Dealers who supply search teams, farm estates and site security ask for a small electric surveillance drone that takes off and lands upright in a clearing and flies on a wing in between. One person carries it in a case, puts it together in the field and watches live day and thermal pictures. The picture must stay steady in gusts, and a fault in the camera equipment must not cut the control link. Customers land on gravel, tracks and roofs, often with one leg touching first. They leave the aircraft standing while they work, and it spends long days in the sun.

The maker builds small unmanned aircraft and camera mounts. A small crew assembles by hand. Tools must pay for themselves over 1,500 aircraft a year, so neither a press line nor a skilled hand-finishing shop is available. The carrying case and the 15.2 V chargers are already with the dealers.

| Need | Target or limit |
|---|---|
| Volume | 1,500 a year |
| Take-off mass, complete | 2.0 kg at most |
| Span | 1.25 m at most |
| Case, inside | 580 × 470 × 202 mm |
| Battery voltage | 15.2 V |
| Flight time on one charge | 0.85 h |
| Mean power in cruise | 95 W |
| Survey airspeed | 17 m/s or slower |
| Standing unaided in wind | 8 m/s |
| Touchdown on firm ground | 1 m/s |
| Camera movement | pan ±130°, roll ±35°, tilt 25° up to 90° down |
| Field assembly | one person, no tools, 5 minutes |
| Weather | −10 to 40 °C, light rain |

## Design

## What the flight asks for

I size for 1.75 kg, or 17.2 N. Three cases lead:

- **Hover:** 4.3 N per rotor. Four 254 mm discs need about 100 W in theory, so about 250 W at two-fifths overall efficiency.
- **Slow cruise:** this sets the wing area.
- **Landing on one leg:** I allow 120 N on the first pad at 1 m/s, an estimate still to be tested. That is 120 / 1.75 = 69 m/s², or 7 g.

## How it rises and steers

| Choice | Taken | Rejected, and why |
|---|---|---|
| Lift and cruise | Four fixed rotors; the whole aircraft tips over | Four lift rotors and a pusher: the lift drives are dead weight in cruise |
| Rotor count | Four | Two with elevons: at 2.0 kg each must hover at 9.8 N, all that a 254 mm propeller gives |
| Wing section | Symmetric | Cambered: a mould for each side, and a pitching moment with no tail to hold it |
| Battery place | Slid forward under the spar | Left under its hatch: balance moves 0.45 / 1.75 × 75 = 19 mm aft |

Thrust does all the steering, so there are no servos or hinges. Turning about the thrust axis is the weak direction. I lean each motor 8° toward the wing and 8° outward. Each rotor then adds 4.3 N × 0.138 × (0.154 + 0.234) m = 0.23 N·m, in the same sense as its own torque reaction of about 0.1 N·m. The lean costs 2% of thrust.

## A wing that fits the case

The span is 1,100 mm and the area (0.201 + 0.114) / 2 × 1.1 = 0.173 m². With a lift coefficient of 0.8 it stalls at √(2 × 17.2 / (1.225 × 0.173 × 0.8)) = 14 m/s.

The panels pull off 115 mm from the centre. With its projecting spar each is 548 mm long. A 10 × 8 mm carbon tube slides into a sleeve through the fuselage, and a 6 mm rear rod stops twist. A sprung latch holds the panel, and a plug enters a floating socket to connect power as the faces meet.

In a 3 g pull-up each outer panel lifts 19 N, and the spar sees 19 N × 201 mm / 58 mm³ = 66 MPa. One-leg landing is harder: 120 N × 119 mm / 58 mm³ = 250 MPa if the spar takes it alone.

## Legs that are also motor pylons

Each pylon is strut, nacelle and leg in one. The pads form a 468 × 322 mm rectangle, 91 mm behind the tail. In 8 m/s wind the upright wing sees 39 Pa × 1.2 × 0.2 m² × 0.21 m = 2.0 N·m. The weight holds 17.2 N × 0.153 m = 2.6 N·m.

Upper and lower pylons clamp through the wing with two thumb screws a side. Their plugs are offset, so each pylon seats at one station only.

## Battery and balance

The pack is 15.2 V × 5.5 Ah = 83.6 Wh. It drops through the rear hatch and slides about 75 mm forward until a pawl rises 4 mm behind it. I estimate the centre of mass 14 mm ahead of the neutral point, still to be tested. With the pack left under the hatch it would lie behind that point, so a post on the hatch keeps it open over a pack that is not home. Two millimetres above the pack allow for swelling.

## A steady picture under the nose

Three direct-drive motors carry a day and a thermal camera. There is no gearing, so no backlash. Four silicone balls isolate the mount. In hover the aircraft stands on its tail and the pan axis lies level, so imbalance loads that motor too.

| Axis | Needs, N·m | Motor gives, lasting / peak |
|---|---|---|
| Rotor | 0.09 in hover (power coefficient 0.05, 5,500 rpm) | 0.11 / 0.20 |
| Pan | 130 g × 8 mm: 0.010 | 0.030 / 0.060 |
| Roll | 100 g × 5 mm: 0.005 | 0.015 / 0.035 |
| Tilt | 75 g × 5 mm: 0.004 | 0.015 / 0.035 |

At 8,500 rpm a propeller gives about 0.1 × 1.225 × 142² × 0.254⁴ = 10 N, so the four give 2.3 times the weight. That takes about 0.2 N·m each, the motors' whole peak. Each rotor shaft runs in two 3 × 7 × 3 mm bearings. The gimbal's arms are 2 mm sheet and see about 25 MPa at 7 g.

## Materials and tools at 1,500 a year

| Pieces | Material | Process | What it asks of the shape |
|---|---|---|---|
| Wings, fuselage halves | Polypropylene bead foam, 45 g/l | Steam moulding | Edges 3.1 mm thick; one wing mould serves both sides |
| Pylon shells, propellers, camera head | PA6-GF30 | Injection moulding | Pylons split lengthwise, with draft |
| Nose, covers, saddles, feet, mast, spinners, caps | ASA, for sunlight | Injection moulding | Sunk seats open outward |
| Tray, ribs, bulkhead, battery latch | PC-ABS, for the latches' spring arms | Injection moulding | The wing latch's barb is formed through a window |
| Motor mounts | Aluminium A380 | Die casting, then milling and drilling | Draft on cup and lugs |
| Damper plate, pan arm, yoke | Aluminium 5052-H32 | Laser cutting, bending | One thickness in each piece, no press tool |
| Hub nuts, idler | Aluminium 6061-T6 | Turning; the idler also gets three tapped holes | Round forms |
| Pitot tube | Stainless steel 304 | Bending | One bend |
| Landing pads | EPDM | Compression moulding | Parted at the shoulder |
| Circuit boards | FR4 | Etching, reflow | The flight controller keeps the common 30.5 mm screw pattern |

I buy the motors, cameras, radios, receiver, battery, connectors and carbon tubes.

## Wires through wings and hinges

Each wing has its own power outlet, and its harness runs in a duct in the foam. Each speed controller sits in its pylon, close to the motor. The control link has a radio of its own, glued to the tray and fed with 5 V through the flight controller. If the video radio carried it too, a camera fault could reach it over the picture line. Video radio and gimbal are fused at 1.5 A each, so a short in either leaves the control radio running. The gimbal's signal line passes an isolator on the flight controller, since a stray 15.2 V on that line could otherwise take the controller down. Gimbal leads pass through 4.4 mm hollow shafts, each ending in a plug slim enough to follow. Silicone hoses join the pitot tube and two static ports to the airspeed sensor.

## Building and mending it

Pylons, wings, camera head and tray are built as units. Tray and boards go into the lower foam, then sleeve and ribs, then the upper foam closes it. The gimbal, nose and radio cover are screwed on.

Two screws release a motor with its mount. The video radio lifts out with its cover. A glued pylon is replaced whole, speed controller included.

## Against the brief

| Target | Verdict |
|---|---|
| Volume | Not shown: the processes suit 1,500 a year, but tool cost per aircraft and the crew's hours, with the gimbal's threading, have to be worked out before release |
| Mass 2.0 kg | At risk: 1.75 kg as modelled, as long as the foam is held to 45 g/l. The larger pack adds at least 450 × 1.0 / 5.5 = 82 g, so the wing, rods and legs must share the other 0.17 kg at most |
| Span 1.25 m | Met: 1.10 m |
| Case | Longest piece 548 mm, fuselage 176 mm high without the blade antennas; full packing to be tested, with the wider wing and legs |
| 15.2 V | Met: 4 cells × 3.8 V = 15.2 V |
| 0.85 h | Missed at all but the lowest estimate, and to be tested: with 2 minutes of hover and a tenth in reserve, 0.85 h at 82 W but 0.76 h at 92 W. The pack must grow: at the limits of 95 W and 2.0 kg, where hover takes 250 × (2.0 / 1.75)^1.5 = 305 W, the flight needs (0.82 × 95 + 305 / 30) / 0.9 / 15.2 = 6.4 Ah. That means at least a 6.5 Ah pack and a larger bay; a cold pack gives less, so its size at −10 °C has still to be worked out |
| 95 W | At risk, to be tested: estimate 82 to 92 W at 15.5 m/s, which at worst leaves 3 W for the added weight and chord |
| 17 m/s or slower | Missed with a safe margin, and to be tested: 15.5 m/s is only a tenth above the stall, so a gust or a turn can drop it, and at 2.0 kg the stall rises to 14 × √(2.0 / 1.75) = 15 m/s. A fifth above that is 18 m/s. The wing needs more chord, to be worked out for that weight; it costs drag |
| Wind 8 m/s | Missed in gusts, and to be tested: 2.6 against 2.0 N·m holds a steady 8 m/s on level ground, but a gust of about 9 m/s tips it, perhaps off a roof on to someone. The pads must stand wider than 322 mm; how much follows from the new wing area |
| Touchdown 1 m/s | Missed with the rear rod as drawn, and to be tested: on one leg it could see 1,100 MPa, about all that it bears |
| Camera movement | Met: ±150°, ±45°, 30° up and 120° down; the head passes the roll motor's screws by about 1 mm |
| Assembly | No tools needed; 5 minutes to be tested |
| Weather | To be tested; a drop of neutral-cure silicone closes each antenna opening that the upper pylons don't use. Long days in the sun aren't answered yet: the bead foam and the PA6-GF30 outside need UV-stabilised grades, and the heat round battery and boards has to be worked out |
| Control link after a camera fault | Met for faults that come by wire: gimbal and video radio have a fuse each, the control radio has no data line to either, and an isolator parts the gimbal's signal line from the flight controller. Whether radio noise from a faulty camera can drown the link is to be tested |
| Steady picture in gusts | To be tested |

The weak spots are my own trades. The symmetric section saves a mould and raises the stall speed. Landing on one leg twists a wing root with 120 N × 0.161 m = 19 N·m. Spar and rear rod, 56 mm apart, then take 345 N each. Over the 107 mm from pylon to root the rod could see 345 × 107 / 2 / 17 mm³ = 1,100 MPa, about all that a carbon tube bears, and the load ends in soft foam round the rib. Drop tests must settle that first. The rod must grow to 8 × 6 mm, for 345 × 107 / 2 / 34 mm³ = 540 MPa before wider pads add their share, and the rib needs a hard tie to the tray. With 1.45 mm of plastic round it in the rib, the thicker rod takes 5.6 mm on each side of its axis, and under 3 mm of foam the root has only 5.4 mm. Rod and tie therefore have to be worked out with the new wing. None of the changes I ask for, here or in the table, is in the model that follows yet, and all of them hold up its release. Losing one rotor loses the aircraft. It can badly hurt anyone it falls on, so the manual must forbid flying it over people and keep them clear at take-off and landing. That alone doesn't settle it, since search teams and site guards work near people. I have yet to ask the dealers whether they can keep to such a ban; if not, the aircraft needs a parachute, which isn't in the model and would have to come out of the same 0.17 kg. Threading the gimbal's leads is slow handwork.

design.py (build123d, millimetres) builds the pieces and their assembly, and ends with product, the parts list, where each made piece names the folder of its shop programs. Its other words: bodies: what moves as one, the first standing still; joins: how the copies of a body hold; joints: a tree, each at 0 in the pose drawn; cables: drawn only; order: each copy with the way it comes from, and how far; show: about six seconds of the product at work; yearly: how many are made in a year; spec: the ratings, loads, sizes and flows of such a product; drives: what moves each axis; tools: tool points with their payload; balances: it walks, flies, swims or balances. Part 1 of 4:

FILE: design.py
import math
from bisect import bisect
from functools import cache

from build123d import *


# The aircraft is drawn in cruise, nose toward -y. Heights are taken from the level midway between the motors.
FLIGHT_Z = 219.75
BOND = 0.05  # a glue line
PILOT_D = 1.75  # the hole for a 2.2 mm thread-forming screw
HALF_SPAN, TIP_BEVEL, INCIDENCE = 550, 12, 3
ROOT_X = 115  # where the wings pull off for the case
WING = [(0, -58, 143, 13), (HALF_SPAN, 42, 156, 6.2)]  # x, leading edge, trailing edge, half thickness; a symmetric section
EDGE_LAND = 1.55  # half the land on the foam's edges

# Inside the wing
SPAR_Y, SPAR_D, SPAR_X = 26, 10, (2, 300)
ROD_Y, ROD_D, ROD_X, ROD_SEAT = 82, 6, (103, 480), 9
SLEEVE_D, PLUG_Y, DUCT_D = 12, 54, 9
DUCT = [(ROOT_X + 1, 35, 73, 11.5, 4), (470, 47, 72, 5, 2)]  # it lightens the wing, and the root plug passes it on its finished harness: x, front, rear, height, corner
RIB_T, RIB_OUTLINE = 2, [(-8, 6), (SPAR_Y, 8), (90, 4.6)]  # y, half height
ROOT_PLUG, ROOT_FLANGE, ROOT_FLOAT = (9, 18, 7), (3.4, 8.4), 0.4  # length, width, height; thickness and height of the socket's flange; it floats so far each way in its rib
ROOT_POST_PITCH, ROOT_POST_D, ROOT_END_PLAY = 26, 4.4, 0.3  # two posts of the rib pass through the flange, and the screws on them take the plugging force
ROOT_POST_TOP, ROOT_FLANGE_W = RIB_T + ROOT_FLANGE[0] + ROOT_END_PLAY, ROOT_POST_PITCH + ROOT_FLANGE[1]
ROOT_POSTS = [(0, PLUG_Y + way * ROOT_POST_PITCH / 2) for way in (-1, 1)]
SOCKET_SCREW_L, SOCKET_WASHER = 5, (7, 0.6)  # the screws' length, and diameter and thickness of their washer heads
LATCH_Y, LATCH_T, LATCH_W, LATCH_REACH, LATCH_L, LATCH_PLAY = 4, 2.4, 7, 16, 30, 0.2  # the arm: its front face, thickness, width, the lengths to its barb and to its tip
BARB, BARB_HOOK, LATCH_WELL = 1.4, 8, (79, 98, -14)  # a pull draws the hooked barb deeper; the well for the finger: x from, x to, front

# Fuselage lines: y, then the half width, height or depth there
CHINE = [(-252, 5), (-249, 14), (-242, 23), (-227, 35), (-204, 47), (-175, 56), (-110, 69), (-48, 81), (10, 86), (70, 88), (130, 84), (175, 72)]
SPINE = [(-252, -18), (-247, -11), (-235, 0), (-210, 13), (-183, 23), (-145, 34), (-100, 41), (-50, 43), (0, 42), (50, 38), (100, 31), (135, 23), (157, 10), (168, -5)]
KEEL = [(-252, 60), (-150, 64), (-90, 61), (0, 53), (80, 44.5), (116, 41), (132, 33), (148, 20), (168, 7)]  # behind the spar the belly stays deep for the battery
BELLY_FULLNESS = [(-252, 2.2), (-160, 2.4), (-50, 2.2), (40, 2.5), (110, 3.2), (168, 2.6)]
CHINE_DROP = [(-252, -22), (-239, -18), (-215, -7), (-192, -1), (-175, 0), (-130, 2)]
PLAN_FRONT = [(0, -208), (30, -206), (46, -200), (56, -175), (69, -110), (77, -73), (83, -55), (90, -45), (102, -39.5), (125, -35.3)]  # x, y
ROOT_FADE = [(0, 0), (45, 0), (68, 0.45), (88, 1), (125, 1)]  # x, share of the wing's thickness
TAIL_Y, TAIL_HALF, SHOULDER_Y, BLEND = 168, 88, -48, 2.6
ROOT_FILLET = (0.9, 12, 0.3)  # where the back runs into the wing: share of the chine's half width, spread, and share of the wing's thickness that is added
SEAM_Y, SEAM_LEAN = -175, 20

# Covers on the back
COVER_T, SEAT_T = 1.2, 1.5
COVER_OUTLINE = [(37, -117), (44, -50), (57, 22)]
HATCH_OUTLINE = [(54, 32), (65, 52), (65, 92), (47, 123), (18, 126)]
COVER_SCREWS = [(sx * x, y) for sx in (-1, 1) for x, y in ((29, -108), (46, 13))]
WELL_D, WELL_Z = 8, 20  # the screws' wells
ANTENNA_AT, ANTENNA_SEAT_Z, ANTENNA_LENGTH, ANTENNA_LEAN, ANTENNA_SPLAY = (34, -5), 25, 194, 20, 23
STUB_Y, STUB_SEAT_Z, STUB_D, STUB_TOP = -98, 35, 18, 74
JACK_L, JACK_NUT_T = 11, 2
MAGNETS = [(sx * 58, y, z) for sx in (-1, 1) for y, z in ((54, 15), (89, 12))]  # x, y, height of the faces that meet
SCOOP_W, SCOOP_Y, SCOOP_Z = 22, (123, 150), 19  # a fingertip goes under the hatch here
HATCH_RIDGE = (12, 2, 117, 1.2)  # width, length, y, height
HATCH_POST = (12.5, 12, 5, 0.9, -13)  # it lands on a battery that is not home, and keeps the hatch open: x, length, width, thickness, height of its tip
MAST_Y, MAST_Z, MAST_SLOPE, PITOT_Z = -149, 28.5, 0.26, 57
MAST_PAD = 3.8  # the foam is so much thicker under the mast's socket
PROBE_D, PROBE_BORE, PROBE_BEND, PROBE_TIP, PROBE_Y, PROBE_END = 2, 1.2, 4, -6.1, -0.6, -6  # the pitot tube in the mast: y of its tip and of its leg, height of its end
PROBE_RIB_Z = 10  # the lower end of the two ribs that hold it
STATIC_AT, STATIC_L, STATIC_FLANGE = (62.5, -103), 13, (6, 0.4)  # a static port in each flank, where the pressure is that of the free air: x, y; its length and flange
TEE_X, TEE_SIZE, NIPPLE_L = 18, 4, 5  # the tee that joins their hoses
MAST = [(0, -16.1, 16.1, 7.6), (2.5, -15.9, 15.9, 7.4), (4.5, -15.4, 15.4, 7.1), (7.5, -11, 13, 5), (12.5, -7.5, 10, 3.8), (22.5, -6, 7.5, 3.4), (29.5, -5.5, 6, 3.2), (32, -4, 4.5, 2.4)]  # height, front, rear, half width

# Frame, battery and boards
TRAY_Z, TRAY_WALL, TRAY_TOP, TRAY_DRAFT = -4, 1.2, 0, 1
TRAY_OUTLINE = [(26, -134), (35, -112), (52, -58), (52, 18.4)]
TRAY_WINDOWS = [(0, -124, 36, 12), (0, -85, 20, 34), (0, -55, 34, 14), (0, -14, 38, 54), (37, -14, 16, 36)]  # x, y, width, length; mirrored
DROP_ENDS, BAY_REAR, FINGER_ROOM = (34, 119), 112, [(64.6, 61.5), (64.6, 81.5)]  # where the battery is let down under the hatch, with its leads ahead of it, and the wells for a finger on each side
DROP_Y, LEAD_WAY = sum(DROP_ENDS) / 2, 16
HULL_WALL, TAIL_BAY = 6, (129, 146, 44)
ROOFS = [([(74, 38), (72, BAY_REAR)], 4), ([(44, 126), (30, 146)], 8)]  # the upper half is hollow beside the hatch and in the tail: outline, height
BAYS = {-1: [(-166, -97, 13), (-105, -83, 50), (-91, 16, 13), (6, 46, 50), (36, BAY_REAR, 13), TAIL_BAY], 1: [(-166, SPAR_Y, 10)]}  # the hollows of each foam half: from y, to y, width of the glued rim
# The battery slides forward under the sleeve and the tray: that brings the centre of mass ahead of the neutral point, which lies at y = 14
BATTERY, BATTERY_Y, BATTERY_Z, BATTERY_R, BATTERY_BEVEL, BATTERY_PLAY = (100, 78, 27), 2, -34.2, 9, 6, 0.6
BATTERY_REAR, HEADROOM = BATTERY_Y + BATTERY[1] / 2, TRAY_Z - TRAY_WALL - BATTERY_Z - BATTERY[2]  # 2 mm lie over it, for swelling
STOP_Y = BATTERY_Y - BATTERY[1] / 2 - 1  # it rests on its latch, and goes 1 mm further to the tray's stops so that the latch rises freely
BATTERY_PLUG, BATTERY_PLUG_Z = (15.6, 16, 8), BATTERY_Z + 22  # XT60: width, length of its grip, height
BATTERY_PAD, BATTERY_PAD_AT, RIBBON = (8, 30), (24, -18), (18, 40)  # two soft pads keep it down on its rails; the ribbon by which it is lifted
RAIL_X, RAIL_W, RAMP_Y, RAMP, CHEEK_T, CHEEK_Z, STOP_X = 38, 8, 60, 3, 1.6, -20, 36  # behind RAMP_Y the rails rise with the belly, by RAMP degrees
PAWL_W, PAWL_T, PAWL_PLAY, PAWL_CATCH, PAWL_TOE = 24, 2.2, 0.2, 4, 5  # the battery's latch: it stands so far behind the pack and so high, and its toe reaches so far under it
PAWL_ROOT, PAWL_SLOPE, PAWL_HEEL = (87, -35.4), 4, 14  # y and height of its root, the slope of its sole in degrees, and the height of the heel that bears on the bay's rear wall
BOARD_T, BOARD_Z = 1.6, 1
POWER_Y, POWER_WIDTH, POWER_ENDS, POWER_INLET = -28, 56, (-33, 46), (6, 41)
POWER_OUTLET, GROOVE_X = (29, 0), 62
POWER_PLUGS = {"radio": (-13, -28.6), "autopilot": (0, -28.6), "gimbal": (13, -28.6)}
AUTOPILOT_PLUGS = {"power": (0, 15.7), "left wing": (16.4, 6), "right wing": (-16.4, 6), "gimbal": (16.4, -5), "radio": (-16.4, -5), "receiver": (-5.4, -16.4), "airspeed": (5.6, -16.4)}
POWER_HOLES = [(x, y) for x in (-24, 24) for y in (-29, POWER_INLET[1])]
AUTOPILOT_Y, AUTOPILOT_SIZE = -85, 40
AUTOPILOT_HOLES = [(x, y) for x in (-15.25, 15.25) for y in (-15.25, 15.25)]  # the 30.5 mm flight controller pattern
RECEIVER_Y, RECEIVER_HOLES, AIRSPEED_AT, AIRSPEED_PORTS = -120, [(-13, 9), (13, 9)], (33, -72), (-3, 3)
CONTROL_RADIO, CONTROL_RADIO_AT = (14, 20, 5), (-33, -72)  # the control link's own radio, opposite the airspeed sensor
RADIO_Y, RADIO_Z, RADIO_HOLES = -48, 29, [(x, y) for x in (-27, 27) for y in (-18, 18)]

# Nose
NOSE_WALL, CHIN_Z, CHIN_T, CHIN_SPLIT_Z, COWL_Y, COWL_LEAN = 1.3, -39, 1.5, -36, -169, 14
NOSE_SCREW, CHIN_SCREW = (48, -187, -5), (18, -50)
BULKHEAD_T, NOSE_SEAT, LIP_SCREW_Y = 1.6, 1.1, -240
BULKHEAD_PEG = (36, 3, 5)  # x, diameter and length of the two pegs that set the bulkhead in the foam
NECK_D = 40

# Gimbal; its own sizes are taken from the point where the tilt and roll axes meet
GIMBAL_Y, GIMBAL_Z, PAN_AHEAD = -218, -80, 8
PAN_Y = GIMBAL_Y + PAN_AHEAD
HEAD, HEAD_R, HEAD_WALL, HEAD_DRAFT = (27, 39, 44), 4.5, 1.3, 0.6
THERMAL_Z, VISIBLE_Z, THERMAL_D, VISIBLE_D, WINDOW_SEAT = -9, 12, 18, 10, 0.85
BEZEL_D, BEZEL_H, FACE_SEAM = 21, 1.2, (3.5, 0.8)  # the ring round the thermal window; height and width of the V seam between the windows
CAMERAS = [(THERMAL_Z, 20.6, 14.55, 15, THERMAL_D - 1.5), (VISIBLE_Z, 15, 7.05, 7, VISIBLE_D + 1)]  # z, size, y of the back, depth of the body, diameter of the lens
CRADLE_T, CRADLE_LIP, CRADLE_X, LENS_RIB_Y, COVER_PLAY = 1.2, 1.4, -3, -10.4, 0.15  # the ribs that seat them: thickness, lip round each back, where the shell's end; the lenses' rib; play in the cover's
HEAD_SCREWS = [(-16.2, 3.3), (13, 15.2)]  # y, z
BARREL_D, BARREL_L, PAN_MOTOR_D, PAN_MOTOR_L, WIRE_BORE = 22, 8, 24, 14, 4.4
WIRE_HOLE, WIRE_SLOT = WIRE_BORE + 1, 2.8  # the holes for the leads in the arms, and the slot in which they trail as the head slides into the yoke
MICRO_PLUG, MICRO_SOCKET, MICRO_PLUGS = (2.8, 7, 1.6), 3.5, [-10, -6, -2, 2, 6, 10]  # each lead's plug, which passes the shafts end on; depth and x of their sockets
ROTOR_CIRCLE, STATOR_CIRCLE = 5.5, 7  # radii of the motors' three M1.6 holes
ARM_T, ARM_BEND, YOKE_Y, YOKE_LOW, YOKE_TOP, PAN_ARM_Z, CAP_H, CAP_WALL = 2, 3, 30, -5, 14, 34, 2.8, 1.2  # the arms are bent sheet under caps
YOKE_X, YOKE_BEND = HEAD[0] / 2 + BARREL_L, 8
ROLL_Y = YOKE_Y + ARM_T + BARREL_L
PAN_WIRE_Z, YOKE_WIRE_Y, YOKE_WIRE_Z = 24, 14.5, 3  # where the wires cross from inside the arms to under their caps
IDLER_GAP, IDLER_PIN, IDLER_BOSS, IDLER_BORE, IDLER_SKIRT, IDLER_HOLE = 0.5, 3.97, 4, 2.5, 1.5, 2.2  # the bearing slides on the pin, and the idler's screws are tightened last, in wide holes
STATOR_PILOT, ROTOR_PILOT, PILOT_L, PILOT_PLAY = 9.2, 6.4, 1.2, 0.1  # the motors' spigots
GYRO, GYRO_AT = (12, 2.2, 8), (3, 8.35, 8.5)  # the board that tells the gimbal how its head turns
IDLER_FLOOR = BARREL_L - IDLER_BOSS - 0.5
PLATE_Z, PLATE_T = GIMBAL_Z + PAN_ARM_Z + ARM_T + PAN_MOTOR_L, 1.5  # the plate on the dampers
DAMPERS = [(sx * x, y) for sx in (-1, 1) for x, y in ((15, -21), (22, 22))]  # from the pan axis
DAMPER_HOLE, PROCESSOR_HOLES, PROCESSOR_FOOT = 4.5, [(-17, 0), (17, 0)], 2.5
PROCESSOR, PROCESSOR_AT = (40, 32, 6), (0, 2, 5)  # its case, and the middle of its underside

# Pylons
PYLON_X, MOTOR_Z, MOTOR_Y, CANT = 234, 154, 32.5, 8
PYLON_WALL, TANG_Z = 1, 8
STRUT = [(TANG_Z, 31.2, 86.8, 8.3), (26, 31, 87, 8.5), (70, 35, 88, 8.3), (122, 39, 89, 8.2), (132, 38, 91, 9), (140, 37, 92, 11.5), (150, 40, 88, 12)]  # z, front, rear, half width
POD = [(30, 137, 171, 17, 2), (38, 136, 172, 18, 2), (74, 136, 172, 18, 2), (86, 137, 172, 15, 2.2), (97, 138, 172, 10.5, 3), (110, 139, 172, 9.5, 3.8), (180, 145, 171, 8.5, 4), (256, 152, 170, 7.8, 4)]  # y, inner edge, outer edge, half width, fullness
PYLON_SCREWS = [(47, 164, 2.8, 9), (47, 144, 4.8, 7), (243, 161, 2.5, 5.5), (72, 17, 3, 5.5)]  # y, z, then from the parting: the head's seat and the pilot hole's end
PYLON_PINS = [(43.5, 84), (80, 162)]  # spigots that take the shear between the glued shells
STRUT_LAP, LEG_LAP, LIP_T, LIP_GAP = 2.5, 1.5, 0.8, 0.12  # the outer shell's lips reach so far into the inner shell; their tips' thickness and their glue line
TANG_SCREWS, TANG_NUT, TANG_RIB, TANG_DRAFT = (37, 77), (4, 1.2), 1.5, 1  # y of the two M2 screws that draw the strut on to its seat; their square nuts' flats and height, and the rib under each
FIN, FIN_T, FIN_FOOT, FIN_FEED_Y = [(100, 143), (122, 143), (126, 130), (119, 110), (112, 110)], 3, 11, 110  # the blade antenna on the lower right leg: y, z
PATCH_AT, PATCH, PATCH_T = (61, 152), (11, 22), 2.5  # the flat antenna on the lower left nacelle: y, z
MOUNT_D, MOUNT_FLANGE_D, MOUNT_REAR_Y, MOUNT_FLANGE_T, MOUNT_WALL, MOUNT_FACE_T, GATE_FLAT = 30.2, 31, 41, 2.4, 1.3, 2.2, 0.4
LUG_T, LUG_REACH, LUG_RADII, LUG_HOLE, LUG_DRAFT = 2, 9.5, (6.5, 14.2), 2.4, 1.5  # the mount's lugs, which the two nacelle screws clamp
LUG_INBOARD = (0, 2)  # the lug nearer the wing is offset, so a mount goes in one way round and only into a pylon of its own hand
MOTOR_HOLES = [(8, 0), (0, 9.5), (-8, 0), (0, -9.5)]  # the 16 x 19 mm M3 motor cross
LEAD_AT, LEAD_D, CLIP_D = (7.6, 7.6), 4.5, 8  # for the motor's leads
ESC_Y, ESC_Z, ESC_SIZE, ESC_HOLE = 62, 84, (28, 72), 33
ESC_INLET, ESC_SIGNAL, ESC_PHASES = [(-9.5, -28.6), (-4.1, -28.6)], (6, -29), [(x, 18.2) for x in (-7.4, 1.1, 9.6)]  # where its wires are soldered
CAN_D, CAN_L, CAN_AT, CAN_PITCH, CAN_LIFT, CAN_GAP = 10, 12.5, (8, -33.4), 5, 2.2, 3.6  # its capacitor, which lies beyond the board's end
SADDLE_OUTLINE = [(0, 2), (14, 4), (26, 14), (31, 32), (31, 70), (31, 102)]
SADDLE_REAR, SADDLE_SINK, SADDLE_PROUD, SADDLE_RIM = 111, 0.15, 0.9, 4
SADDLE_BOX, SADDLE_WALL = (24, 7, 102), 1.1  # width, front, rear
SADDLE_WINDOW_X, SADDLE_WINDOWS = (14.5, 21.5), [(28, 40), (44, 57), (61, 74), (78, 98)]  # under the foot, between its gussets
SOCKET_RIB, SOCKET_RIB_H = 2.4, 5.5  # the two ribs that take the plugging force
FOOT_TOP, FOOT_WALL, FOOT_BOSS_D = 25, 1.3, 7.6
FOOT_SEAT_Z, FOOT_WINDOW, FOOT_GAP = TANG_Z - 1.4, 26, 0.1  # the underside of the strut's seat, the window in it for the plug, and the glue line round the strut
FOOT_RIB, FOOT_PLAY = 1.2, 0.2  # the play lies round the ribs in the saddle, and between the bosses until the screws draw them shut
FOOT_WEB_X, FOOT_GUSSETS = 2.4, (42, 59, 76)
THUMB_SCREWS = [(12.6, -11.5, 3.5), (96.5, -15.5, -0.5)]  # y, height of the knob's seat, height of the insert's mouth
# A pylon seats at one station only: its blade stands inboard of the middle, and forward on an upper pylon, aft on a lower one
PYLON_PLUG, PLUG_BLADE, PLUG_INBOARD, PLUG_AHEAD = (7, 20, 8), (4.4, 13, 6.2), 2.5, 2.5
PYLON_SOCKET, SOCKET_EAR, SOCKET_FLOAT, PLUG_Z = (11, 21, 13), (3, 2.4, 2), 0.25, 7.3
PLUG_GROOVE = (0.8, 14, 1.4, 11.4)  # depth, length, width and height of the grooves by which the shells hold it
COAX_Y, COAX_PLUG, COAX_PIN = 7.5, (2.8, 5), (2, 3)  # the link antenna's socket on top of it, and diameter and length of the antenna's plug and of its pin

# Motors and propellers
MOTOR_D, MOTOR_L = 28, 24
SHAFT_D, STUD_L, MOTOR_BEARINGS = 3, 11, (2, 17)
HUB_D, HUB_L, RING_D, RING_L, DOME_D, DOME_L, DOME_TIP = 20, 9, 19.6, 2, 16, 12, 4
NUT_SHANK, NUT_ROOT, NUT_THREAD, NUT_L, SPIGOT_D, DOME_WALL = 12, 0.4, 6, 13.5, 13.5, 1.2
BLADE = [(7, 9, 0.45, 3.6, 4.6), (16, 9.5, 0.6, 3.2, 4.9), (30, 16.5, 0.62, 2.8, 6.4), (48, 21.5, 0.55, 2.4, 7.2), (70, 19.5, 0.4, 1.9, 7), (100, 13, 0.28, 1.4, 6), (127, 6, 0.22, 1.1, 4.6)]  # radius, width, slope, thickness, height
BLADE_Z = BLADE[0][4]
BLADE_EDGE = 0.85  # thickness of the blades' edges
BLADE_ANGLES = {(-1, 1): 38.5, (1, 1): -38.5, (-1, -1): -32.5, (1, -1): 32.5}

UP = (Align.CENTER, Align.CENTER, Align.MIN)
DOWN = (Align.CENTER, Align.CENTER, Align.MAX)
CUT, TRIM = Mode.SUBTRACT, Mode.INTERSECT
WING_PLACE = Pos(0, PLUG_Y, 0) * Rot(-INCIDENCE, 0, 0) * Pos(0, -PLUG_Y, 0)
SEAM_PLACE = Location((0, SEAM_Y, 0), (SEAM_LEAN, 0, 0))


# ---------------------------------------------------------------- lines and skins


def along(rows, at):
    """The values of a table at a place, on a curve through its rows that never overshoots them."""
    at = min(max(at, rows[0][0]), rows[-1][0])
    k = min(bisect([r[0] for r in rows], at) - 1, len(rows) - 2)
    step = rows[k + 1][0] - rows[k][0]
    t, values = (at - rows[k][0]) / step, []
    for i in range(1, len(rows[0])):
        rates = [(b[i] - a[i]) / (b[0] - a[0]) for a, b in zip(rows, rows[1:])]
        slopes = [rates[0], *(2 * p * q / (p + q) if p * q > 0 else 0 for p, q in zip(rates, rates[1:])), rates[-1]]
        values.append((1 + 2 * t) * (1 - t) ** 2 * rows[k][i] + t * (1 - t) ** 2 * step * slopes[k] + t * t * (3 - 2 * t) * rows[k + 1][i] + t * t * (t - 1) * step * slopes[k + 1])
    return values if len(values) > 1 else values[0]


def steps(first, last, count):
    return [first + (last - first) * k / count for k in range(count + 1)]


def tan(degrees):
    return math.tan(math.radians(degrees))


def circle_of(radius, count=3, start=90):
    return [(radius * math.cos(math.radians(start + 360 * k / count)), radius * math.sin(math.radians(start + 360 * k / count))) for k in range(count)]


def closed(*parts):
    """A wire through splines (lists of points) and corners, joined by straight lines."""
    runs, edges = [p if isinstance(p, list) else [p] for p in parts], []
    for run, following in zip(runs, runs[1:] + runs[:1]):
        if len(run) > 1:
            edges.append(Edge.make_spline([Vector(p) for p in run], parameters=list(range(len(run)))))
        if (Vector(run[-1]) - Vector(following[0])).length > 1e-6:
            edges.append(Edge.make_line(run[-1], following[0]))
    return Wire(edges)


def slab(x0, x1, y0, y1, z0, z1):
    return Solid.make_box(x1 - x0, y1 - y0, z1 - z0, Plane((x0, y0, z0)))


def peg(at, way, length, d, angle=0.0):
    """A round pin, boss or hole from a point; it narrows by its draft angle as it goes."""
    plane = Plane(at, z_dir=way)
    return Solid.make_cone(d / 2, d / 2 - length * tan(angle), length, plane) if angle else Solid.make_cylinder(d / 2, length, plane)


def across(points, half=200):
    """A prism along x through a side view given as (y, z)."""
    return Solid.extrude(Face(closed(*((-half, y, z) for y, z in points))), (2 * half, 0, 0))


def plan(half_outline, radius, grow=0.0):
    """A plan view that is symmetric about x = 0, with round corners."""
    with BuildSketch() as outline:
        Polygon(*half_outline, *((-x, y) for x, y in reversed(half_outline)), align=None)
        fillet(outline.vertices(), radius)
        if grow:
            offset(amount=grow)
    return outline.sketch


def drafted(outline, z0, z1, angle=0.0):
    """An outline at z0 extruded up or down to z1; it narrows by its draft angle as it goes."""
    way = (0, 0, math.copysign(1, z1 - z0))
    with BuildPart() as body:
        extrude(Pos(0, 0, z0) * outline, amount=abs(z1 - z0), dir=way)
        if angle:
            draft(body.faces().filter_by(Plane.XY, reverse=True), Plane((0, 0, z0), z_dir=way), angle)
    return body.part


def naca(share):
    """Height of a symmetric NACA four-digit section at a share of its chord; 1 at its thickest."""
    s = min(max(share, 0), 1)
    return max(10 * (0.2969 * math.sqrt(s) - 0.126 * s - 0.3516 * s**2 + 0.2843 * s**3 - 0.1036 * s**4), 0)


def wing_height(x, y):
    front, rear, half = along(WING, abs(x))
    return (half - EDGE_LAND) * naca((y - front) / (rear - front))


def aerofoil(x, front, rear, half, lift=0.0):
    rises = [(s, (half - EDGE_LAND) * naca(s)) for s in (0.1 * t / math.pi + 0.45 * (1 - math.cos(t)) for t in steps(0, math.pi, 22))]
    upper = [(x, front + (rear - front) * s, EDGE_LAND + rise + lift) for s, rise in rises]
    return closed(upper, [(x, y, -z) for x, y, z in reversed(upper)])


@cache
def wing_skin():
    bevel, (front, rear, _) = HALF_SPAN - TIP_BEVEL, along(WING, HALF_SPAN)
    return Solid.make_loft([aerofoil(ROOT_X, *along(WING, ROOT_X)), aerofoil(bevel, *along(WING, bevel)), aerofoil(HALF_SPAN, front + TIP_BEVEL, rear, 1.8)], ruled=True)


@cache
def saddle_bed(lift):
    """The wing's section at the pylon, thickened by lift and run straight along x."""
    return Solid.extrude(Face(aerofoil(-60, *along(WING, PYLON_X), lift)), (120, 0, 0))


def parting(y):
    """Where the foam halves meet: along the chine, then along the wing's chord."""
    shoulder = (PLUG_Y - SHOULDER_Y) * tan(INCIDENCE)
    return (PLUG_Y - y) * tan(INCIDENCE) if y > SHOULDER_Y else shoulder * (y - SEAM_Y) / (SHOULDER_Y - SEAM_Y)


def beyond_parting(side, shift=0.0, half=200):
    line = [(y, parting(y) + shift) for y in (-300, SHOULDER_Y, 300)]
    return across([*line, (300, side * 150), (-300, side * 150)], half)


def behind_seam(shift=0.0):
    return SEAM_PLACE * slab(-300, 300, shift, 600, -300, 300)


def tail_edge(x):
    rear = along(WING, abs(x))[1]
    return rear + (TAIL_Y - rear) * max(1 - (x / TAIL_HALF) ** 4, 0) ** 2


def fuselage_height(x, y, side):
    """The foam's back (side 1) or belly (side -1): an arch or a fuller one, blended into the wing's root."""
    out, aft = min(abs(x) / along(CHINE, y), 1), min(y, 0) + max(y, 0) * TAIL_Y / tail_edge(x)
    crest = along(SPINE if side > 0 else KEEL, aft) - side * parting(aft) - EDGE_LAND
    hull = max(crest, 0) * (1 - out ** (2 if side > 0 else along(BELLY_FULLNESS, y)))
    front, (_, rear, half) = along(PLAN_FRONT, abs(x)), along(WING, abs(x))
    root = along(ROOT_FADE, abs(x)) * (half - EDGE_LAND) * naca((y - front) / (rear - front))
    share, spread, rise = ROOT_FILLET
    blend = (side > 0) * rise * root * math.exp(-(((abs(x) - share * along(CHINE, y)) / spread) ** 2))
    return parting(y) + side * (EDGE_LAND + (hull**BLEND + root**BLEND) ** (1 / BLEND) + blend)


@cache
def fuselage_skin(side):
    """All that lies under the back or over the belly: a surface through lengthwise sections, extruded."""
    net = []
    for x in steps(-PLAN_FRONT[-1][0], PLAN_FRONT[-1][0], 72):
        front, rear = along(PLAN_FRONT, abs(x)), tail_edge(x)
        stations = [front + (rear - front) * (1 - math.cos(t)) / (1 - math.cos(2.8)) for t in steps(0, 2.8, 40)]
        net.append([(x, y, fuselage_height(x, y, side)) for y in stations])
    return Solid.extrude(Face.make_surface_from_array_of_points(net, tol=0.1, min_deg=3, max_deg=3), (0, 0, -side * 90))


def under_back(depth):
    return Pos(0, 0, -depth) * fuselage_skin(1)


def nose_section(y, wall):
    """An arch above the chine and a fuller one below it."""
    rate = lambda rows: math.hypot(1, min(abs(along(rows, y + 1) - along(rows, y - 1)) / 2, 3))
    chine = along(CHINE_DROP, y) - 0.4 * wall
    half, keel = max(along(CHINE, y) - 1.3 * wall * rate(CHINE), 2), wall - along(KEEL, y) - 0.012 * (y + 150) * (y > -150)
    top = max(along(SPINE, y) - 1.1 * wall * rate(SPINE), chine + 2)
    arch = [(half * u, y, top + (chine - top) * u * u) for u in steps(-1, 1, 8)]
    belly = [(half * u, y, chine + (keel - chine) * (1 - abs(u) ** along(BELLY_FULLNESS, y))) for u in (0.4 * math.sin(t * math.pi / 2) + 0.6 * t for t in steps(1, -1, 14))]
    return closed(arch, belly)


@cache
def nose_skin(wall=0.0):
    tip = CHINE[0][0] + 1.4 * wall
    return Solid.make_loft([nose_section(tip + (wall - 140 - tip) * t**1.6, wall) for t in steps(0, 1, 16)])


def half_oval(width, low, high, fullness, wall):
    """Half a rounded section that stands on x = 0, from low to high, as (x, place); it has draft along x and runs on past x = 0."""
    width, mid, half, points = width - wall, (low + high) / 2, (high - low) / 2 - wall, []
    for t in steps(-1, 1, 14):
        full = fullness[t > 0]
        x = width * max(math.cos(t * math.pi / 2), 0) ** (0.5 + 1 / full) * (abs(t) < 1)
        points.append((x, mid + math.copysign((1 - (x / width) ** full) ** (1 / full) * (half - 0.04 * x), t)))
    return [(-1.8, mid - half - 0.07), *points, (-1.8, mid + half + 0.07)]


def strut_section(z, wall=0.0):
    front, rear, width = along(STRUT, z)
    return half_oval(width, front, rear, (2.3, 2), wall)


def strut_stations(wall):
    return [*steps(TANG_Z + wall - 1, 110, 9), *steps(110, STRUT[-1][0] + wall, 7)[1:]]


def pod_stations(wall):
    return [*steps(POD[0][0] - 1 - wall, 114, 14), *steps(114, POD[-1][0] + 1 + wall, 11)[1:]]


@cache
def strut_skin(wall=0.0):
    return Solid.make_loft([closed([(x - 0.4 * (x < 0), y, z) for x, y in strut_section(z, wall)]) for z in strut_stations(wall)])


@cache
def pod_skin(wall=0.0):
    """The nacelle, which runs back into the leg."""
    sections = []
    for y in pod_stations(wall):
        low, high, width, full = along(POD, y)
        sections.append(closed([(x, y, z) for x, z in half_oval(width, low, high, (2, full), wall)]))
    return Solid.make_loft(sections)


def tang_outline(grow):
    half = [(x, y) for x, y in strut_section(TANG_Z, -grow) if x >= 0]
    return Face(closed(half, [(-x, y) for x, y in reversed(half)]))


def saddle_outline(inset=0.0):
    side = [(x * (1 - inset / 31), 55 + (y - 55) * (1 - inset / 52)) for x, y in SADDLE_OUTLINE]
    nose = [*((-x, y) for x, y in side[3:0:-1]), *side[:4]]
    (x, y), rear = side[-1], SADDLE_REAR - inset
    with BuildSketch() as outline:
        with BuildLine():
            Spline(*nose, tangents=[(0, -1), (0, 1)])
            Line(nose[-1], (x, y))
            ThreePointArc((x, y), (0, rear), (-x, y))
            Line((-x, y), nose[0])
        make_face()
        fillet(outline.vertices().group_by(Axis.Y)[-1], 3)
    return outline.sketch


def saddle_box(grow=0.0):
    width, front, rear = SADDLE_BOX
    return plan([(width / 2 + grow, front - grow), (width / 2 + grow, rear + grow)], 6 + grow)


def foot_bed(level):
    """The saddle's top as the upper (level 1) or the lower (level -1) pylon meets it."""
    return Pos(0, PLUG_Y, 0) * Rot(-level * INCIDENCE, 0, 0) * Pos(0, -PLUG_Y, 0) * saddle_bed(SADDLE_PROUD)


def foot_bed_height(y, level):
    return EDGE_LAND + wing_height(PYLON_X, y) + SADDLE_PROUD + level * (PLUG_Y - y) * tan(INCIDENCE)


@cache
def foot_skin(level, inset=0.0):
    """The flare from the strut down to the wing, above (level 1) or below (level -1) it, drawn standing up."""
    edge = [(abs(x), y) for x, y in (tuple(tang_outline(0).outer_wire() @ t)[:2] for t in steps(0, 1, 400))]
    front, rear, width = STRUT[0][1:]

    def height(x, y):
        gap = min(math.hypot(abs(x) - a, y - b) for a, b in edge)
        inside = front < y < rear and abs(x) < min(edge, key=lambda p: abs(p[1] - y))[0]
        bed = foot_bed_height(y, level) + FOOT_WALL + 0.2
        return bed + (FOOT_TOP + 2 - bed) * 3 / (1 + 2 * math.exp(((-gap if inside else gap) + inset) / 4.2))

    net = [[(x, y, height(x, y)) for y in steps(2, 112, 44)] for x in steps(-30, 30, 24)]
    return Solid.extrude(Face.make_surface_from_array_of_points(net, tol=0.15, min_deg=3, max_deg=3), (0, 0, -60))


def blade_section(radius):
    """Points of a blade's mean line, as (across, height, half thickness); the leading edge is at +y."""
    width, slope, thick, height = along(BLADE, radius)
    shares = [(1 - math.cos(t)) / 2 * 0.7 + 0.3 * t / math.pi for t in steps(0, math.pi, 8)]
    return [(width * (0.5 - s), height + width * (slope * (0.5 - s) + 0.16 * s * (1 - s) - 0.02), (BLADE_EDGE + (thick - BLADE_EDGE) * naca(s)) / 2 * math.hypot(1, slope)) for s in shares]


BLADE_STATIONS = steps(BLADE[0][0], BLADE[-1][0], 15)


@cache
def blade():
    return Solid.make_loft([closed([(r, y, z + t) for y, z, t in blade_section(r)], [(r, y, z - t) for y, z, t in reversed(blade_section(r))]) for r in BLADE_STATIONS])


@cache
def mast_skin(wall=0.0):
    sections = []
    for h in steps(-wall, MAST[-1][0] - wall, 16):
        front, rear, half = along(MAST, h + wall * (h > 26.5))
        lean = MAST_SLOPE * max(1 - h / 26.5, 0)
        middle, long = (front + rear) / 2, (rear - front) / 2 - wall * (1 + (h < 10.5))
        plane = Plane((0, middle, h + lean * middle), x_dir=(0, 1, lean), z_dir=(0, -lean, 1))
        sections.append(Wire([Edge.make_ellipse(long * math.hypot(1, lean), half - wall, plane)]))
    return Solid.make_loft(sections)


# ---------------------------------------------------------------- wings


def rib_outline(grow=0.0):
    """A root rib seen along the span, drawn flat: x is its height."""
    return plan([(half, y) for y, half in RIB_OUTLINE], 3, grow)


def rib_room():
    """The pocket in the wing's root for the rib, and the duct behind it, drawn from the root's face along z."""
    with BuildPart() as room:
        add(drafted(rib_outline(BOND), -1, RIB_T + BOND))
        for x, front, rear, height, corner in DUCT:
            with BuildSketch(Plane.XY.offset(x - ROOT_X)):
                with Locations((0, (front + rear) / 2)):
                    RectangleRounded(height, rear - front, corner)
        loft()
    return room.part


AT_ROOT = Pos(ROOT_X, 0, 0) * Rot(0, 90, 0)


def tube_bores():
    """Spar and rear rod are glued into them once the foam has shrunk."""
    return [peg((ROOT_X - 1, y, 0), (1, 0, 0), end - ROOT_X + 2, d + 2 * BOND) for y, d, (_, end) in ((SPAR_Y, SPAR_D, SPAR_X), (ROD_Y, ROD_D, ROD_X))]


def make_wing():
    """Bead foam. The section is symmetric, so one mould serves both sides."""
    with BuildPart() as wing:
        add(wing_skin())
        for level in (1, -1):
            add(Pos(PYLON_X, 0, 0) * (drafted(saddle_outline(-0.2), level * 2, level * 20) - saddle_bed(-SADDLE_SINK - BOND)), mode=CUT)
            add(Pos(PYLON_X, 0, 0) * drafted(saddle_box(BOND), 0, level * 20, -1), mode=CUT)
        add(AT_ROOT * rib_room(), mode=CUT)
        add(tube_bores(), mode=CUT)
    return wing.part


def tube(d, bore, length):
    with BuildPart() as part:
        Cylinder(d / 2, length, align=UP)
        chamfer(part.edges().filter_by(GeomType.CIRCLE), 0.3)
        Cylinder(bore / 2, length, align=UP, mode=CUT)
    return part.part


def make_spar():
    return tube(SPAR_D, SPAR_D - 2, SPAR_X[1] - SPAR_X[0])


def make_rear_rod():
    return tube(ROD_D, ROD_D - 2, ROD_X[1] - ROD_X[0])


def make_sleeve():
    """It runs through both fuselage ribs, which it locates; its mouths lead the spars in."""
    length = 2 * (ROOT_X - 0.2)
    with BuildPart() as sleeve:
        add(tube(SLEEVE_D, SPAR_D + 0.1, length))
        add([peg((0, 0, z), (0, 0, way), 1, SPAR_D + 0.9, 45) for z, way in ((0, 1), (length, -1))], mode=CUT)
    return sleeve.part


def make_wing_rib():
    """It lies in the wing's root, z outboard, and carries the plug and the latch, whose tip is pressed aft to let the wing go."""
    with BuildPart() as rib:
        extrude(rib_outline(), amount=RIB_T)
        with BuildSketch():
            with Locations((0, SPAR_Y)):
                Circle(SPAR_D / 2 + BOND)
            with Locations((0, ROD_Y)):
                Circle(ROD_D / 2 + BOND)
            with Locations((0, PLUG_Y)):
                Rectangle(ROOT_PLUG[2] + 2 * BOND, ROOT_PLUG[1] + 2 * BOND)
            with Locations((0, LATCH_Y + 0.15 - 1.4)):  # a window for the steel under the barb
                Rectangle(LATCH_W + 1, 2.8)
        extrude(amount=RIB_T, mode=CUT)
        arm = [(0.15, 0), (0, -LATCH_REACH), (-BARB, BARB * tan(BARB_HOOK) - LATCH_REACH), (-BARB, -LATCH_REACH - 1.5), (0, -LATCH_REACH - 6), (0.5, -LATCH_L), (LATCH_T - 0.2, -LATCH_L), (LATCH_T + 0.15, 0)]
        add(across([(LATCH_Y + y, z) for y, z in arm], LATCH_W / 2) & drafted(Pos(0, LATCH_Y) * Face.make_rect(LATCH_W - 0.1, 30), 0, -LATCH_L, 0.6))
    return rib.part


def latch_tunnel(grow=0.0):
    """The latch's way through the fuselage rib, with room behind the arm for it to bend."""
    length = LATCH_T + BARB + 1.1
    return Pos(0, LATCH_Y - LATCH_PLAY - 0.17 + length / 2) * Face.make_rect(LATCH_W + 0.8 + 2 * grow, length + 2 * grow)


def past_catch():
    """All that lies beyond the tunnel's end, which leans as the barb does."""
    return Pos(0, LATCH_Y, LATCH_REACH - LATCH_PLAY) * Rot(BARB_HOOK, 0, 0) * slab(-20, 20, -20, 20, 0, 10)


def make_fuselage_rib():
    """It lies in the fuselage's root, z inboard; the latch's barb hooks behind its tunnel, the rear rod bears in its slot, and the root socket floats on its two posts."""
    with BuildPart() as rib:
        extrude(rib_outline(), amount=RIB_T)
        add(drafted(latch_tunnel(1.7), RIB_T, LATCH_REACH + 2, 0.6) - past_catch())
        add(drafted(latch_tunnel(), 0, LATCH_REACH + 2, 0.6), mode=CUT)
        with BuildSketch(Plane.XY.offset(RIB_T)):
            with Locations((0, ROD_Y)):
                SlotOverall(ROD_D + 3.8, ROD_D + 3.2, rotation=90)
        extrude(amount=ROD_SEAT - RIB_T, taper=0.6)
        with BuildSketch():
            with Locations((0, ROD_Y)):
                SlotOverall(ROD_D + 1.1, ROD_D + 0.3, rotation=90)
        extrude(amount=ROD_SEAT, taper=0.6, mode=CUT)
        with BuildSketch():
            with Locations((0, SPAR_Y)):
                Circle(SLEEVE_D / 2 + BOND)
            with Locations((0, PLUG_Y)):
                Rectangle(ROOT_PLUG[2] + 2 * ROOT_FLOAT, ROOT_PLUG[1] + 2 * ROOT_FLOAT)
        extrude(amount=RIB_T, mode=CUT)
        add(peg((0, ROD_Y, 0), (0, 0, 1), 1, ROD_D + 1.9, 45), mode=CUT)
        add([peg((*at, RIB_T), (0, 0, 1), ROOT_POST_TOP - RIB_T, ROOT_POST_D, 0.6) for at in ROOT_POSTS])
        with Locations(*ROOT_POSTS):
            Cylinder(PILOT_D / 2, ROOT_POST_TOP, align=UP, mode=CUT)
    return rib.part


def root_connector(male):
    """Two 3.5 mm power contacts, two signal contacts and a coaxial one. A pointed guide pin leads them, and keys the wing to its side."""
    length, width, height = ROOT_PLUG
    with BuildPart() as body:
        Box(height, width, length, align=UP)
        if not male:
            with BuildSketch(Plane.XY.offset(RIB_T + ROOT_END_PLAY / 2)):
                SlotOverall(ROOT_FLANGE_W, ROOT_FLANGE[1], rotation=90)
                with GridLocations(1, ROOT_POST_PITCH, 1, 2):
                    Circle(ROOT_POST_D / 2 + ROOT_FLOAT, mode=CUT)
            extrude(amount=ROOT_FLANGE[0])
        for x, y, d, reach in ((0, -5.8, 3.5, 6), (0, 5.8, 3.5, 6), (1.7, -2, 1, 5), (1.7, 0, 1, 5), (1.7, 2, 1, 5), (-1.3, 0, 2.4, 8)):
            if male:
                add([peg((x, y, 0), (0, 0, -1), reach - 0.4 * d, d), peg((x, y, 0.4 * d - reach), (0, 0, -1), 0.4 * d, d, 35)])
            else:
                add([peg((-x, y, 0), (0, 0, 1), reach + 0.5, d + 0.06), peg((-x, y, 0), (0, 0, 1), 0.5, d + 0.7, 45)], mode=CUT)
    return body.part


def make_root_plug():
    return root_connector(True)


def make_root_socket():
    return root_connector(False)


def saddle_cradles():
    """The seats of both spars, the way for the leads, and the notches for the socket's ears."""
    half, ear = SADDLE_BOX[0] / 2 + 2, Face.make_rect(SOCKET_EAR[0] + 2 * SOCKET_FLOAT, PYLON_SOCKET[1] + 8)
    notches = [drafted(Pos(way * PLUG_INBOARD, PLUG_Y) * ear, -1, SOCKET_EAR[2] / 2 + 0.1) for way in (-1, 1)]
    return [*(peg((-half, y, 0), (1, 0, 0), 2 * half, d) for y, d in ((SPAR_Y, SPAR_D + 2 * BOND), (ROD_Y, ROD_D + 2 * BOND), (PLUG_Y, DUCT_D))), *notches]


def saddle_windows():
    inner, outer = SADDLE_WINDOW_X
    return [drafted(Pos(way * (inner + outer) / 2, 0) * plan([((outer - inner) / 2, y) for y in ends], 2), 2, 20) for way in (-1, 1) for ends in SADDLE_WINDOWS]


def make_saddle():
    """A rim on the wing's skin, with a box that reaches to the chord plane and cradles both spars."""
    with BuildPart() as saddle:
        add(drafted(saddle_outline(), 2, 20) & saddle_bed(SADDLE_PROUD))
        add(saddle_bed(-SADDLE_SINK), mode=CUT)
        add(drafted(saddle_box(), 0, 20, -1) & saddle_bed(0.3))
        add(drafted(saddle_box(-SADDLE_WALL), 0, 20, -1), mode=CUT)
        with BuildSketch():  # ribs in whose notches the socket's ears float
            with Locations((0, PLUG_Y)):
                with GridLocations(1, PYLON_SOCKET[1] + 2 * SOCKET_FLOAT + 0.2 + SOCKET_RIB, 1, 2):
                    Rectangle(SADDLE_BOX[0] - 0.6, SOCKET_RIB)
        extrude(amount=SOCKET_RIB_H, taper=INCIDENCE)
        add([*saddle_cradles(), *saddle_windows()], mode=CUT)
    return saddle.part


def make_pylon_socket():
    """Two ways back to back, each with contacts of its own. It stands square to the pylons; its ears lie in the wing's chord plane."""
    with BuildPart() as socket:
        Box(*PYLON_SOCKET)
        Box(SOCKET_EAR[0], PYLON_SOCKET[1] + 2 * SOCKET_EAR[1], SOCKET_EAR[2], rotation=(-INCIDENCE, 0, 0))
        for level in (1, -1):
            way, mouth = Pos(0, -level * PLUG_AHEAD) * Face.make_rect(PLUG_BLADE[0] + 0.2, PLUG_BLADE[1] + 0.2), level * PYLON_SOCKET[2] / 2
            add([drafted(way, mouth, level * 0.4), drafted(way, mouth - level * 0.6, mouth, -45)], mode=CUT)
    return socket.part


def make_pylon_plug():
    depth, length, width, height = PLUG_GROOVE
    with BuildPart() as plug:
        with Locations((0, -PLUG_AHEAD, PLUG_Z)):
            Box(*PLUG_BLADE, align=DOWN)
        chamfer(plug.edges().group_by(Axis.Z)[0], 0.6)
        with Locations((0, 0, PLUG_Z)):
            Box(*PYLON_PLUG, align=UP)
        with Locations(*((way * PYLON_PLUG[0] / 2, 0, height) for way in (-1, 1))):
            Box(2 * depth, length + 2 * BOND, width + 2 * BOND, mode=CUT)
        with Locations((0, -COAX_Y, PLUG_Z + PYLON_PLUG[2])):
            Hole(COAX_PIN[0] / 2, COAX_PIN[1] + 0.3)
    return plug.part


def make_antenna_plug():
    """It ends a link antenna's lead, and is slim enough for the hole in the inner shell."""
    with BuildPart() as plug:
        Cylinder(COAX_PLUG[0] / 2, COAX_PLUG[1], align=UP)
        Cylinder(COAX_PIN[0] / 2 + 0.02, COAX_PIN[1], align=DOWN)
    return plug.part


def over_seat():
    """All above the strut's end, which has draft toward both sides."""
    rise = 20 * tan(TANG_DRAFT)
    return Solid.extrude(Face(closed((0, 0, TANG_Z), (20, 0, TANG_Z + rise), (20, 0, 40), (-20, 0, 40), (-20, 0, TANG_Z + rise))), (0, 120, 0))


def foot_window():
    """The seat is left open here for plug and socket."""
    half, top = FOOT_WINDOW / 2, TANG_Z + 0.2
    return across([(PLUG_Y - half - 0.4, 0), (PLUG_Y + half + 0.4, 0), (PLUG_Y + half, top), (PLUG_Y - half, top)], SADDLE_BOX[0] / 2)

def pylon_foot(level):
    """The flared foot of a pylon, standing up: a shell on the saddle, with a gusseted, tapered collar in which the strut is screwed down on a seat, and two ribbed bosses that locate it in the saddle's box. Twin webs carry a landing from the collar to the bosses."""
    under_skin = Pos(0, 0, -FOOT_WALL / 2) * foot_skin(level)
    with BuildPart() as foot:
        add(drafted(saddle_outline(SADDLE_RIM), 1, FOOT_TOP) & foot_skin(level))
        add(foot_bed(level), mode=CUT)
        add(drafted(saddle_outline(SADDLE_RIM + 4), 0, FOOT_TOP - 5) & Pos(0, 0, -FOOT_WALL) * foot_skin(level, 0.8), mode=CUT)
        add(Solid.make_loft([Pos(0, 0, z) * tang_outline(grow).outer_wire() for z, grow in ((FOOT_SEAT_Z, 1.55), (FOOT_TOP - 4, 1.8))]))
        for y in FOOT_GUSSETS:
            add((drafted(Pos(0, y) * Face.make_rect(2 * (SADDLE_OUTLINE[-1][0] - SADDLE_RIM - 2), FOOT_RIB - 0.2), 3, FOOT_TOP - 2, -0.6) & under_skin) - foot_bed(level))
        for (y, knob, mouth), web_z in zip(THUMB_SCREWS, (level * parting(SPAR_Y) + SPAR_D / 2 + 0.3, 4)):
            crown, end, inward = foot_bed_height(y, level) + 1, mouth if level > 0 else FOOT_PLAY - mouth, math.copysign(1, PLUG_Y - y)
            across_box = Pos(0, y + 2 * inward) * Face.make_rect(SADDLE_BOX[0] - 2 * SADDLE_WALL - FOOT_PLAY, FOOT_RIB)
            reach = abs(STRUT[0][1 if inward > 0 else 2] - y)
            webs = [Pos(way * FOOT_WEB_X, y + (reach + 3) / 2 * inward) * Face.make_rect(FOOT_RIB, reach - 1) for way in (-1, 1)]
            for outline, bottom in ((across_box, min(crown - 4.5, web_z)), *((web, web_z) for web in webs)):
                add(drafted(outline, bottom, FOOT_TOP - 2, -0.6) & under_skin)
            add(peg((0, y, end), (0, 0, 1), FOOT_TOP - 2 - end, FOOT_BOSS_D - 0.2, -1.2) & under_skin)
            if level > 0:
                add(peg((0, y, mouth), (0, 0, 1), 4, 4.03, 0.6), mode=CUT)
                add(peg((0, y, mouth), (0, 0, 1), 6.5, 3.5, 1), mode=CUT)
            else:
                add(peg((0, y, crown - 0.6), (0, 0, 1), -knob - crown + 0.6, FOOT_BOSS_D + 1.4, 3))
                if inward < 0:  # the rear knob's well lies deep in the flare, and has a wall of its own
                    add(peg((0, y, -knob - FOOT_WALL), (0, 0, 1), 8, 11 + 2 * FOOT_RIB, -3) & under_skin)
                add(peg((0, y, -knob), (0, 0, 1), 15, 11, -3), mode=CUT)
                add(peg((0, y, end), (0, 0, 1), 20, 3.3, -0.6), mode=CUT)
        taper = STRUT[1][3] - STRUT[0][3]
        add(Solid.make_loft([Pos(0, 0, z) * tang_outline(grow).outer_wire() for z, grow in ((TANG_Z - 0.5, FOOT_GAP), (STRUT[1][0], FOOT_GAP + taper))]) & over_seat(), mode=CUT)
        add([foot_window(), *(peg((0, y, FOOT_SEAT_Z - 1), (0, 0, 1), 3, 2.4) for y in TANG_SCREWS)], mode=CUT)
    return foot.part


def make_upper_foot():
    return pylon_foot(1)


def make_lower_foot():
    return pylon_foot(-1)


# ---------------------------------------------------------------- pylons


def pylon_bounds():
    """What a shell may fill: x from the parting, with draft on the nacelle's front, the leg's end and the tang's end."""
    front, rear = POD[0][0], POD[-1][0]
    with BuildPart() as bounds:
        with BuildSketch(Plane.YZ):
            Polygon((front, TANG_Z), (rear, TANG_Z), (rear, 200), (front, 200), align=None)
        extrude(amount=30, taper=TANG_DRAFT)
    return bounds.part


def pylon_body(wall):
    return strut_skin(wall).fuse(pod_skin(wall))


@cache
def pylon_half():
    """The half shell on +x, with one rib that pilots the motor mount's flange and one that it stops on."""
    flange, back, bore = MOUNT_REAR_Y - MOUNT_FLANGE_T, MOUNT_REAR_Y + 0.1, MOUNT_FLANGE_D / 2 + 0.08
    with BuildPart() as ribs:
        with BuildSketch(Plane.XY.offset(MOTOR_Z)):
            Polygon((bore + 0.5, flange - 0.6), (22, flange - 0.9), (22, flange + 1), (bore, flange + 0.8), (bore, flange), align=None)
            Polygon((LUG_RADII[1] + 0.3, back), (22, back - 0.18), (22, back + 1.7), (LUG_RADII[1] + 0.3, back + 0.9), align=None)
        revolve(axis=Axis((0, 0, MOTOR_Z), (0, 1, 0)))
    with BuildPart() as shell:
        add(pylon_body(0))
        add(pylon_body(PYLON_WALL) - ribs.part, mode=CUT)
        add(pylon_bounds(), mode=TRIM)
    return shell.part


@cache
def pylon_shell(inboard):
    """The inboard shell takes the screws' heads; the outboard one has their bosses and the speed controller's posts. Between them they trap the two nuts by which the foot is screwed on."""
    inside, holes, (flats, nut_h) = [], [], TANG_NUT
    lugs = [offset if inboard else -offset for offset in LUG_INBOARD]
    for (y, z, seat, pilot), start in zip(PYLON_SCREWS, (*lugs, 0, 0)):
        if inboard:
            inside += [peg((start, y, z), (1, 0, 0), 20, 7, -0.6)]
            holes += [peg((seat, y, z), (1, 0, 0), 20, 4.9, -0.6), peg((0, y, z), (1, 0, 0), seat, 2.9 if (y, z, seat, pilot) in PYLON_SCREWS[2:] else LUG_HOLE)]
        else:
            inside += [peg((start, y, z), (1, 0, 0), 20, 4.2 if (y, z, seat, pilot) in PYLON_SCREWS[2:] else 5, -0.6)]
            holes += [peg((start - 1, y, z), (1, 0, 0), pilot - start + 1, PILOT_D + 0.05, 0.55)]
    for y in TANG_SCREWS:
        nut_z, top = TANG_Z + TANG_RIB + (nut_h + 0.2) / 2, TANG_RIB + nut_h + 0.2 + PYLON_WALL
        inside += [Plane.YZ * drafted(Pos(y, TANG_Z) * Face.make_rect(flats + 0.2 + 2 * PYLON_WALL, 2 * top), 0, 12, -0.6) & over_seat()]
        holes += [Plane.YZ * drafted(Pos(y, nut_z) * Face.make_rect(flats + 0.2, nut_h + 0.2), 0, flats / 2 + 0.1), peg((0, y, TANG_Z - 1), (0, 0, 1), top + 1.3, 2.4)]
    for y, z in PYLON_PINS:
        inside += [peg((0, y, z), (1, 0, 0), 20, 6.4 if inboard else 4.2, -0.6)]
        holes += [peg((-1, y, z), (1, 0, 0), 20, 4.7 if inboard else 2.4, 0.6) & (pylon_body(PYLON_WALL + 0.1) + slab(-1, 1, y - 3, y + 3, z - 3, z + 3))]
    if inboard:
        holes += [peg((0, *PYLON_SCREWS[3][:2]), (1, 0, 0), 1.2, 4.4), Plane.YZ * drafted(Pos(*PYLON_SCREWS[2][:2]) * plan([(2.7, -2.2), (2.7, 2.2)], 2.1), 0, 1.2)]
    else:
        for z in (ESC_Z - ESC_HOLE, ESC_Z + ESC_HOLE):
            inside += [peg((BOARD_T / 2, ESC_Y, z), (1, 0, 0), 12, 4.2, -0.6)]
            holes += [peg((0, ESC_Y, z), (1, 0, 0), 6.6, PILOT_D)]
    depth, length, width, height = PLUG_GROOVE
    inside += [Plane.YZ * drafted(Pos(PLUG_Y, height) * Face.make_rect(length, width), PYLON_PLUG[0] / 2 - depth + BOND + (PLUG_INBOARD if inboard else -PLUG_INBOARD), 12, -0.6)]
    with BuildPart() as shell:
        add(pylon_half())
        for boss in inside:
            add(boss & pylon_clip())
        if not inboard:
            for y, z, *_ in (*PYLON_SCREWS[2:], *PYLON_PINS):  # spigots: one in a hole and one in a slot set the shells to each other, two are glued with play
                add(peg((0, y, z), (-1, 0, 0), 1, 4.2))
        add(holes, mode=CUT)
        for x, way in zip(lugs, (1, -1)):
            slot = Pos(x, way * LUG_SCREW[0]) * Face.make_rect(lug_thickness(-1.9), 2 * (LUG_RADII[1] - LUG_SCREW[0]))
            add(Pos(0, MOUNT_REAR_Y, MOTOR_Z) * Rot(90, 0, 0) * drafted(slot, -1.9, -LUG_REACH - 1, LUG_DRAFT), mode=CUT)
    return shell.part


def lip_section(width, low, high, fullness, way, lap):
    """A lip at the high (way 1) or low end of a half oval, as runs of (x, place). It is rooted in the wall, and past the parting follows the other shell's inside."""
    def skin(x, wall):
        return (1 - (abs(x) / (width - wall)) ** fullness) ** (1 / fullness) * ((high - low) / 2 - wall - 0.04 * abs(x))

    back = lambda x: skin(lap, PYLON_WALL + LIP_GAP) - LIP_T - (x + lap) * tan(1)
    root = max(x for x in steps(0, width - PYLON_WALL, 200) if skin(x, PYLON_WALL / 2) > back(x) + 0.05)
    runs = [[(x, skin(x, PYLON_WALL + LIP_GAP)) for x in steps(-lap, 0, 3)], [(x, skin(x, PYLON_WALL / 2)) for x in steps(0, root, 6)], [(root, back(root))], [(-lap, back(-lap))]]
    return [[(x, (low + high) / 2 + way * reach) for x, reach in run] for run in runs]


@cache
def seam_lips():
    """Along both edges of the strut, and along the back and the underside of the leg, where the blade antenna's lead leaves a gap."""
    lips = []
    for way in (-1, 1):
        strut, leg = [], []
        for z in strut_stations(PYLON_WALL)[1:12]:
            front, rear, width = along(STRUT, z)
            strut.append(closed(*([(x, y, z) for x, y in run] for run in lip_section(width, front, rear, 2 if way > 0 else 2.3, way, STRUT_LAP))))
        for y in pod_stations(PYLON_WALL)[4 if way > 0 else 14:-1]:
            low, high, width, full = along(POD, y)
            leg.append(closed(*([(x, y, z) for x, z in run] for run in lip_section(width, low, high, full if way > 0 else 2, way, LEG_LAP))))
        lips += [Solid.make_loft(strut), Solid.make_loft(leg)]
    return lips


@cache
def lipped_shell():
    with BuildPart() as shell:
        add(pylon_shell(False))
        add(seam_lips())
    return shell.part


def outer_shell(hand):
    """With the lips of the lapped seam, and the cradle in which the speed controller's capacitor is glued."""
    x, y, z = BOARD_T / 2 - CAN_LIFT, ESC_Y - hand * CAN_AT[0], ESC_Z + CAN_AT[1] - CAN_GAP - CAN_L / 2
    with BuildPart() as shell:
        add(lipped_shell())
        for rib in steps(z - 4, z + 4, 2):
            add((Plane.YZ * drafted(Pos(y, rib) * Face.make_rect(8, 1), x + 3.3, 12, -0.6) & pylon_clip()) - peg((x, y, rib - 2), (0, 0, 1), 4, CAN_D + 2 * BOND))
    return shell.part


@cache
def pylon_clip():
    return pylon_body(PYLON_WALL / 2)


def make_outer_shell_a():
    return outer_shell(1)


def make_outer_shell_b():
    return outer_shell(-1).mirror(Plane.YZ)


def make_inner_shell_a():
    with BuildPart() as shell:
        add(pylon_shell(True))
        add(peg((0, FIN_FEED_Y, FIN[0][1] + 1), (0, 0, -1), 7, 4), mode=CUT)  # a notch for the blade antenna's lead
    return shell.part.mirror(Plane.YZ)


def make_inner_shell_b():
    with BuildPart() as shell:
        add(pylon_shell(True))
        add(peg((0, *PATCH_AT), (1, 0, 0), 20, COAX_PLUG[0] + 0.4), mode=CUT)  # a hole for the flat antenna's plug and lead
    return shell.part


def make_foot_pad():
    """A soft plug in the leg's end, on which the aircraft stands; z points aft."""
    low, high, width, full = along(POD, POD[-1][0])

    def section(wall, z):
        half = [(x, y - (low + high) / 2, z) for x, y in half_oval(width, low, high, (2, full), wall) if x >= 0]
        return closed(half, [(-x, y, z) for x, y, z in reversed(half)])

    with BuildPart() as pad:
        add(Solid.make_loft([section(0, 0), section(1.2, 3)]))
        add(Solid.make_loft([section(PYLON_WALL + 0.02, 0), section(PYLON_WALL + 0.15, -6)]))
        add(peg((0, 0.5, -6), (0, 0, 1), 6, 7, 2), mode=CUT)
    return pad.part


def motor_tilt():
    """The motor's lean from the nacelle's axis, both cants together."""
    return math.degrees(math.atan(math.sqrt(2) * tan(CANT)))


MOUNT_FACE = Pos(0, 0, MOUNT_REAR_Y - MOTOR_Y) * Rot(0, motor_tilt(), 0)
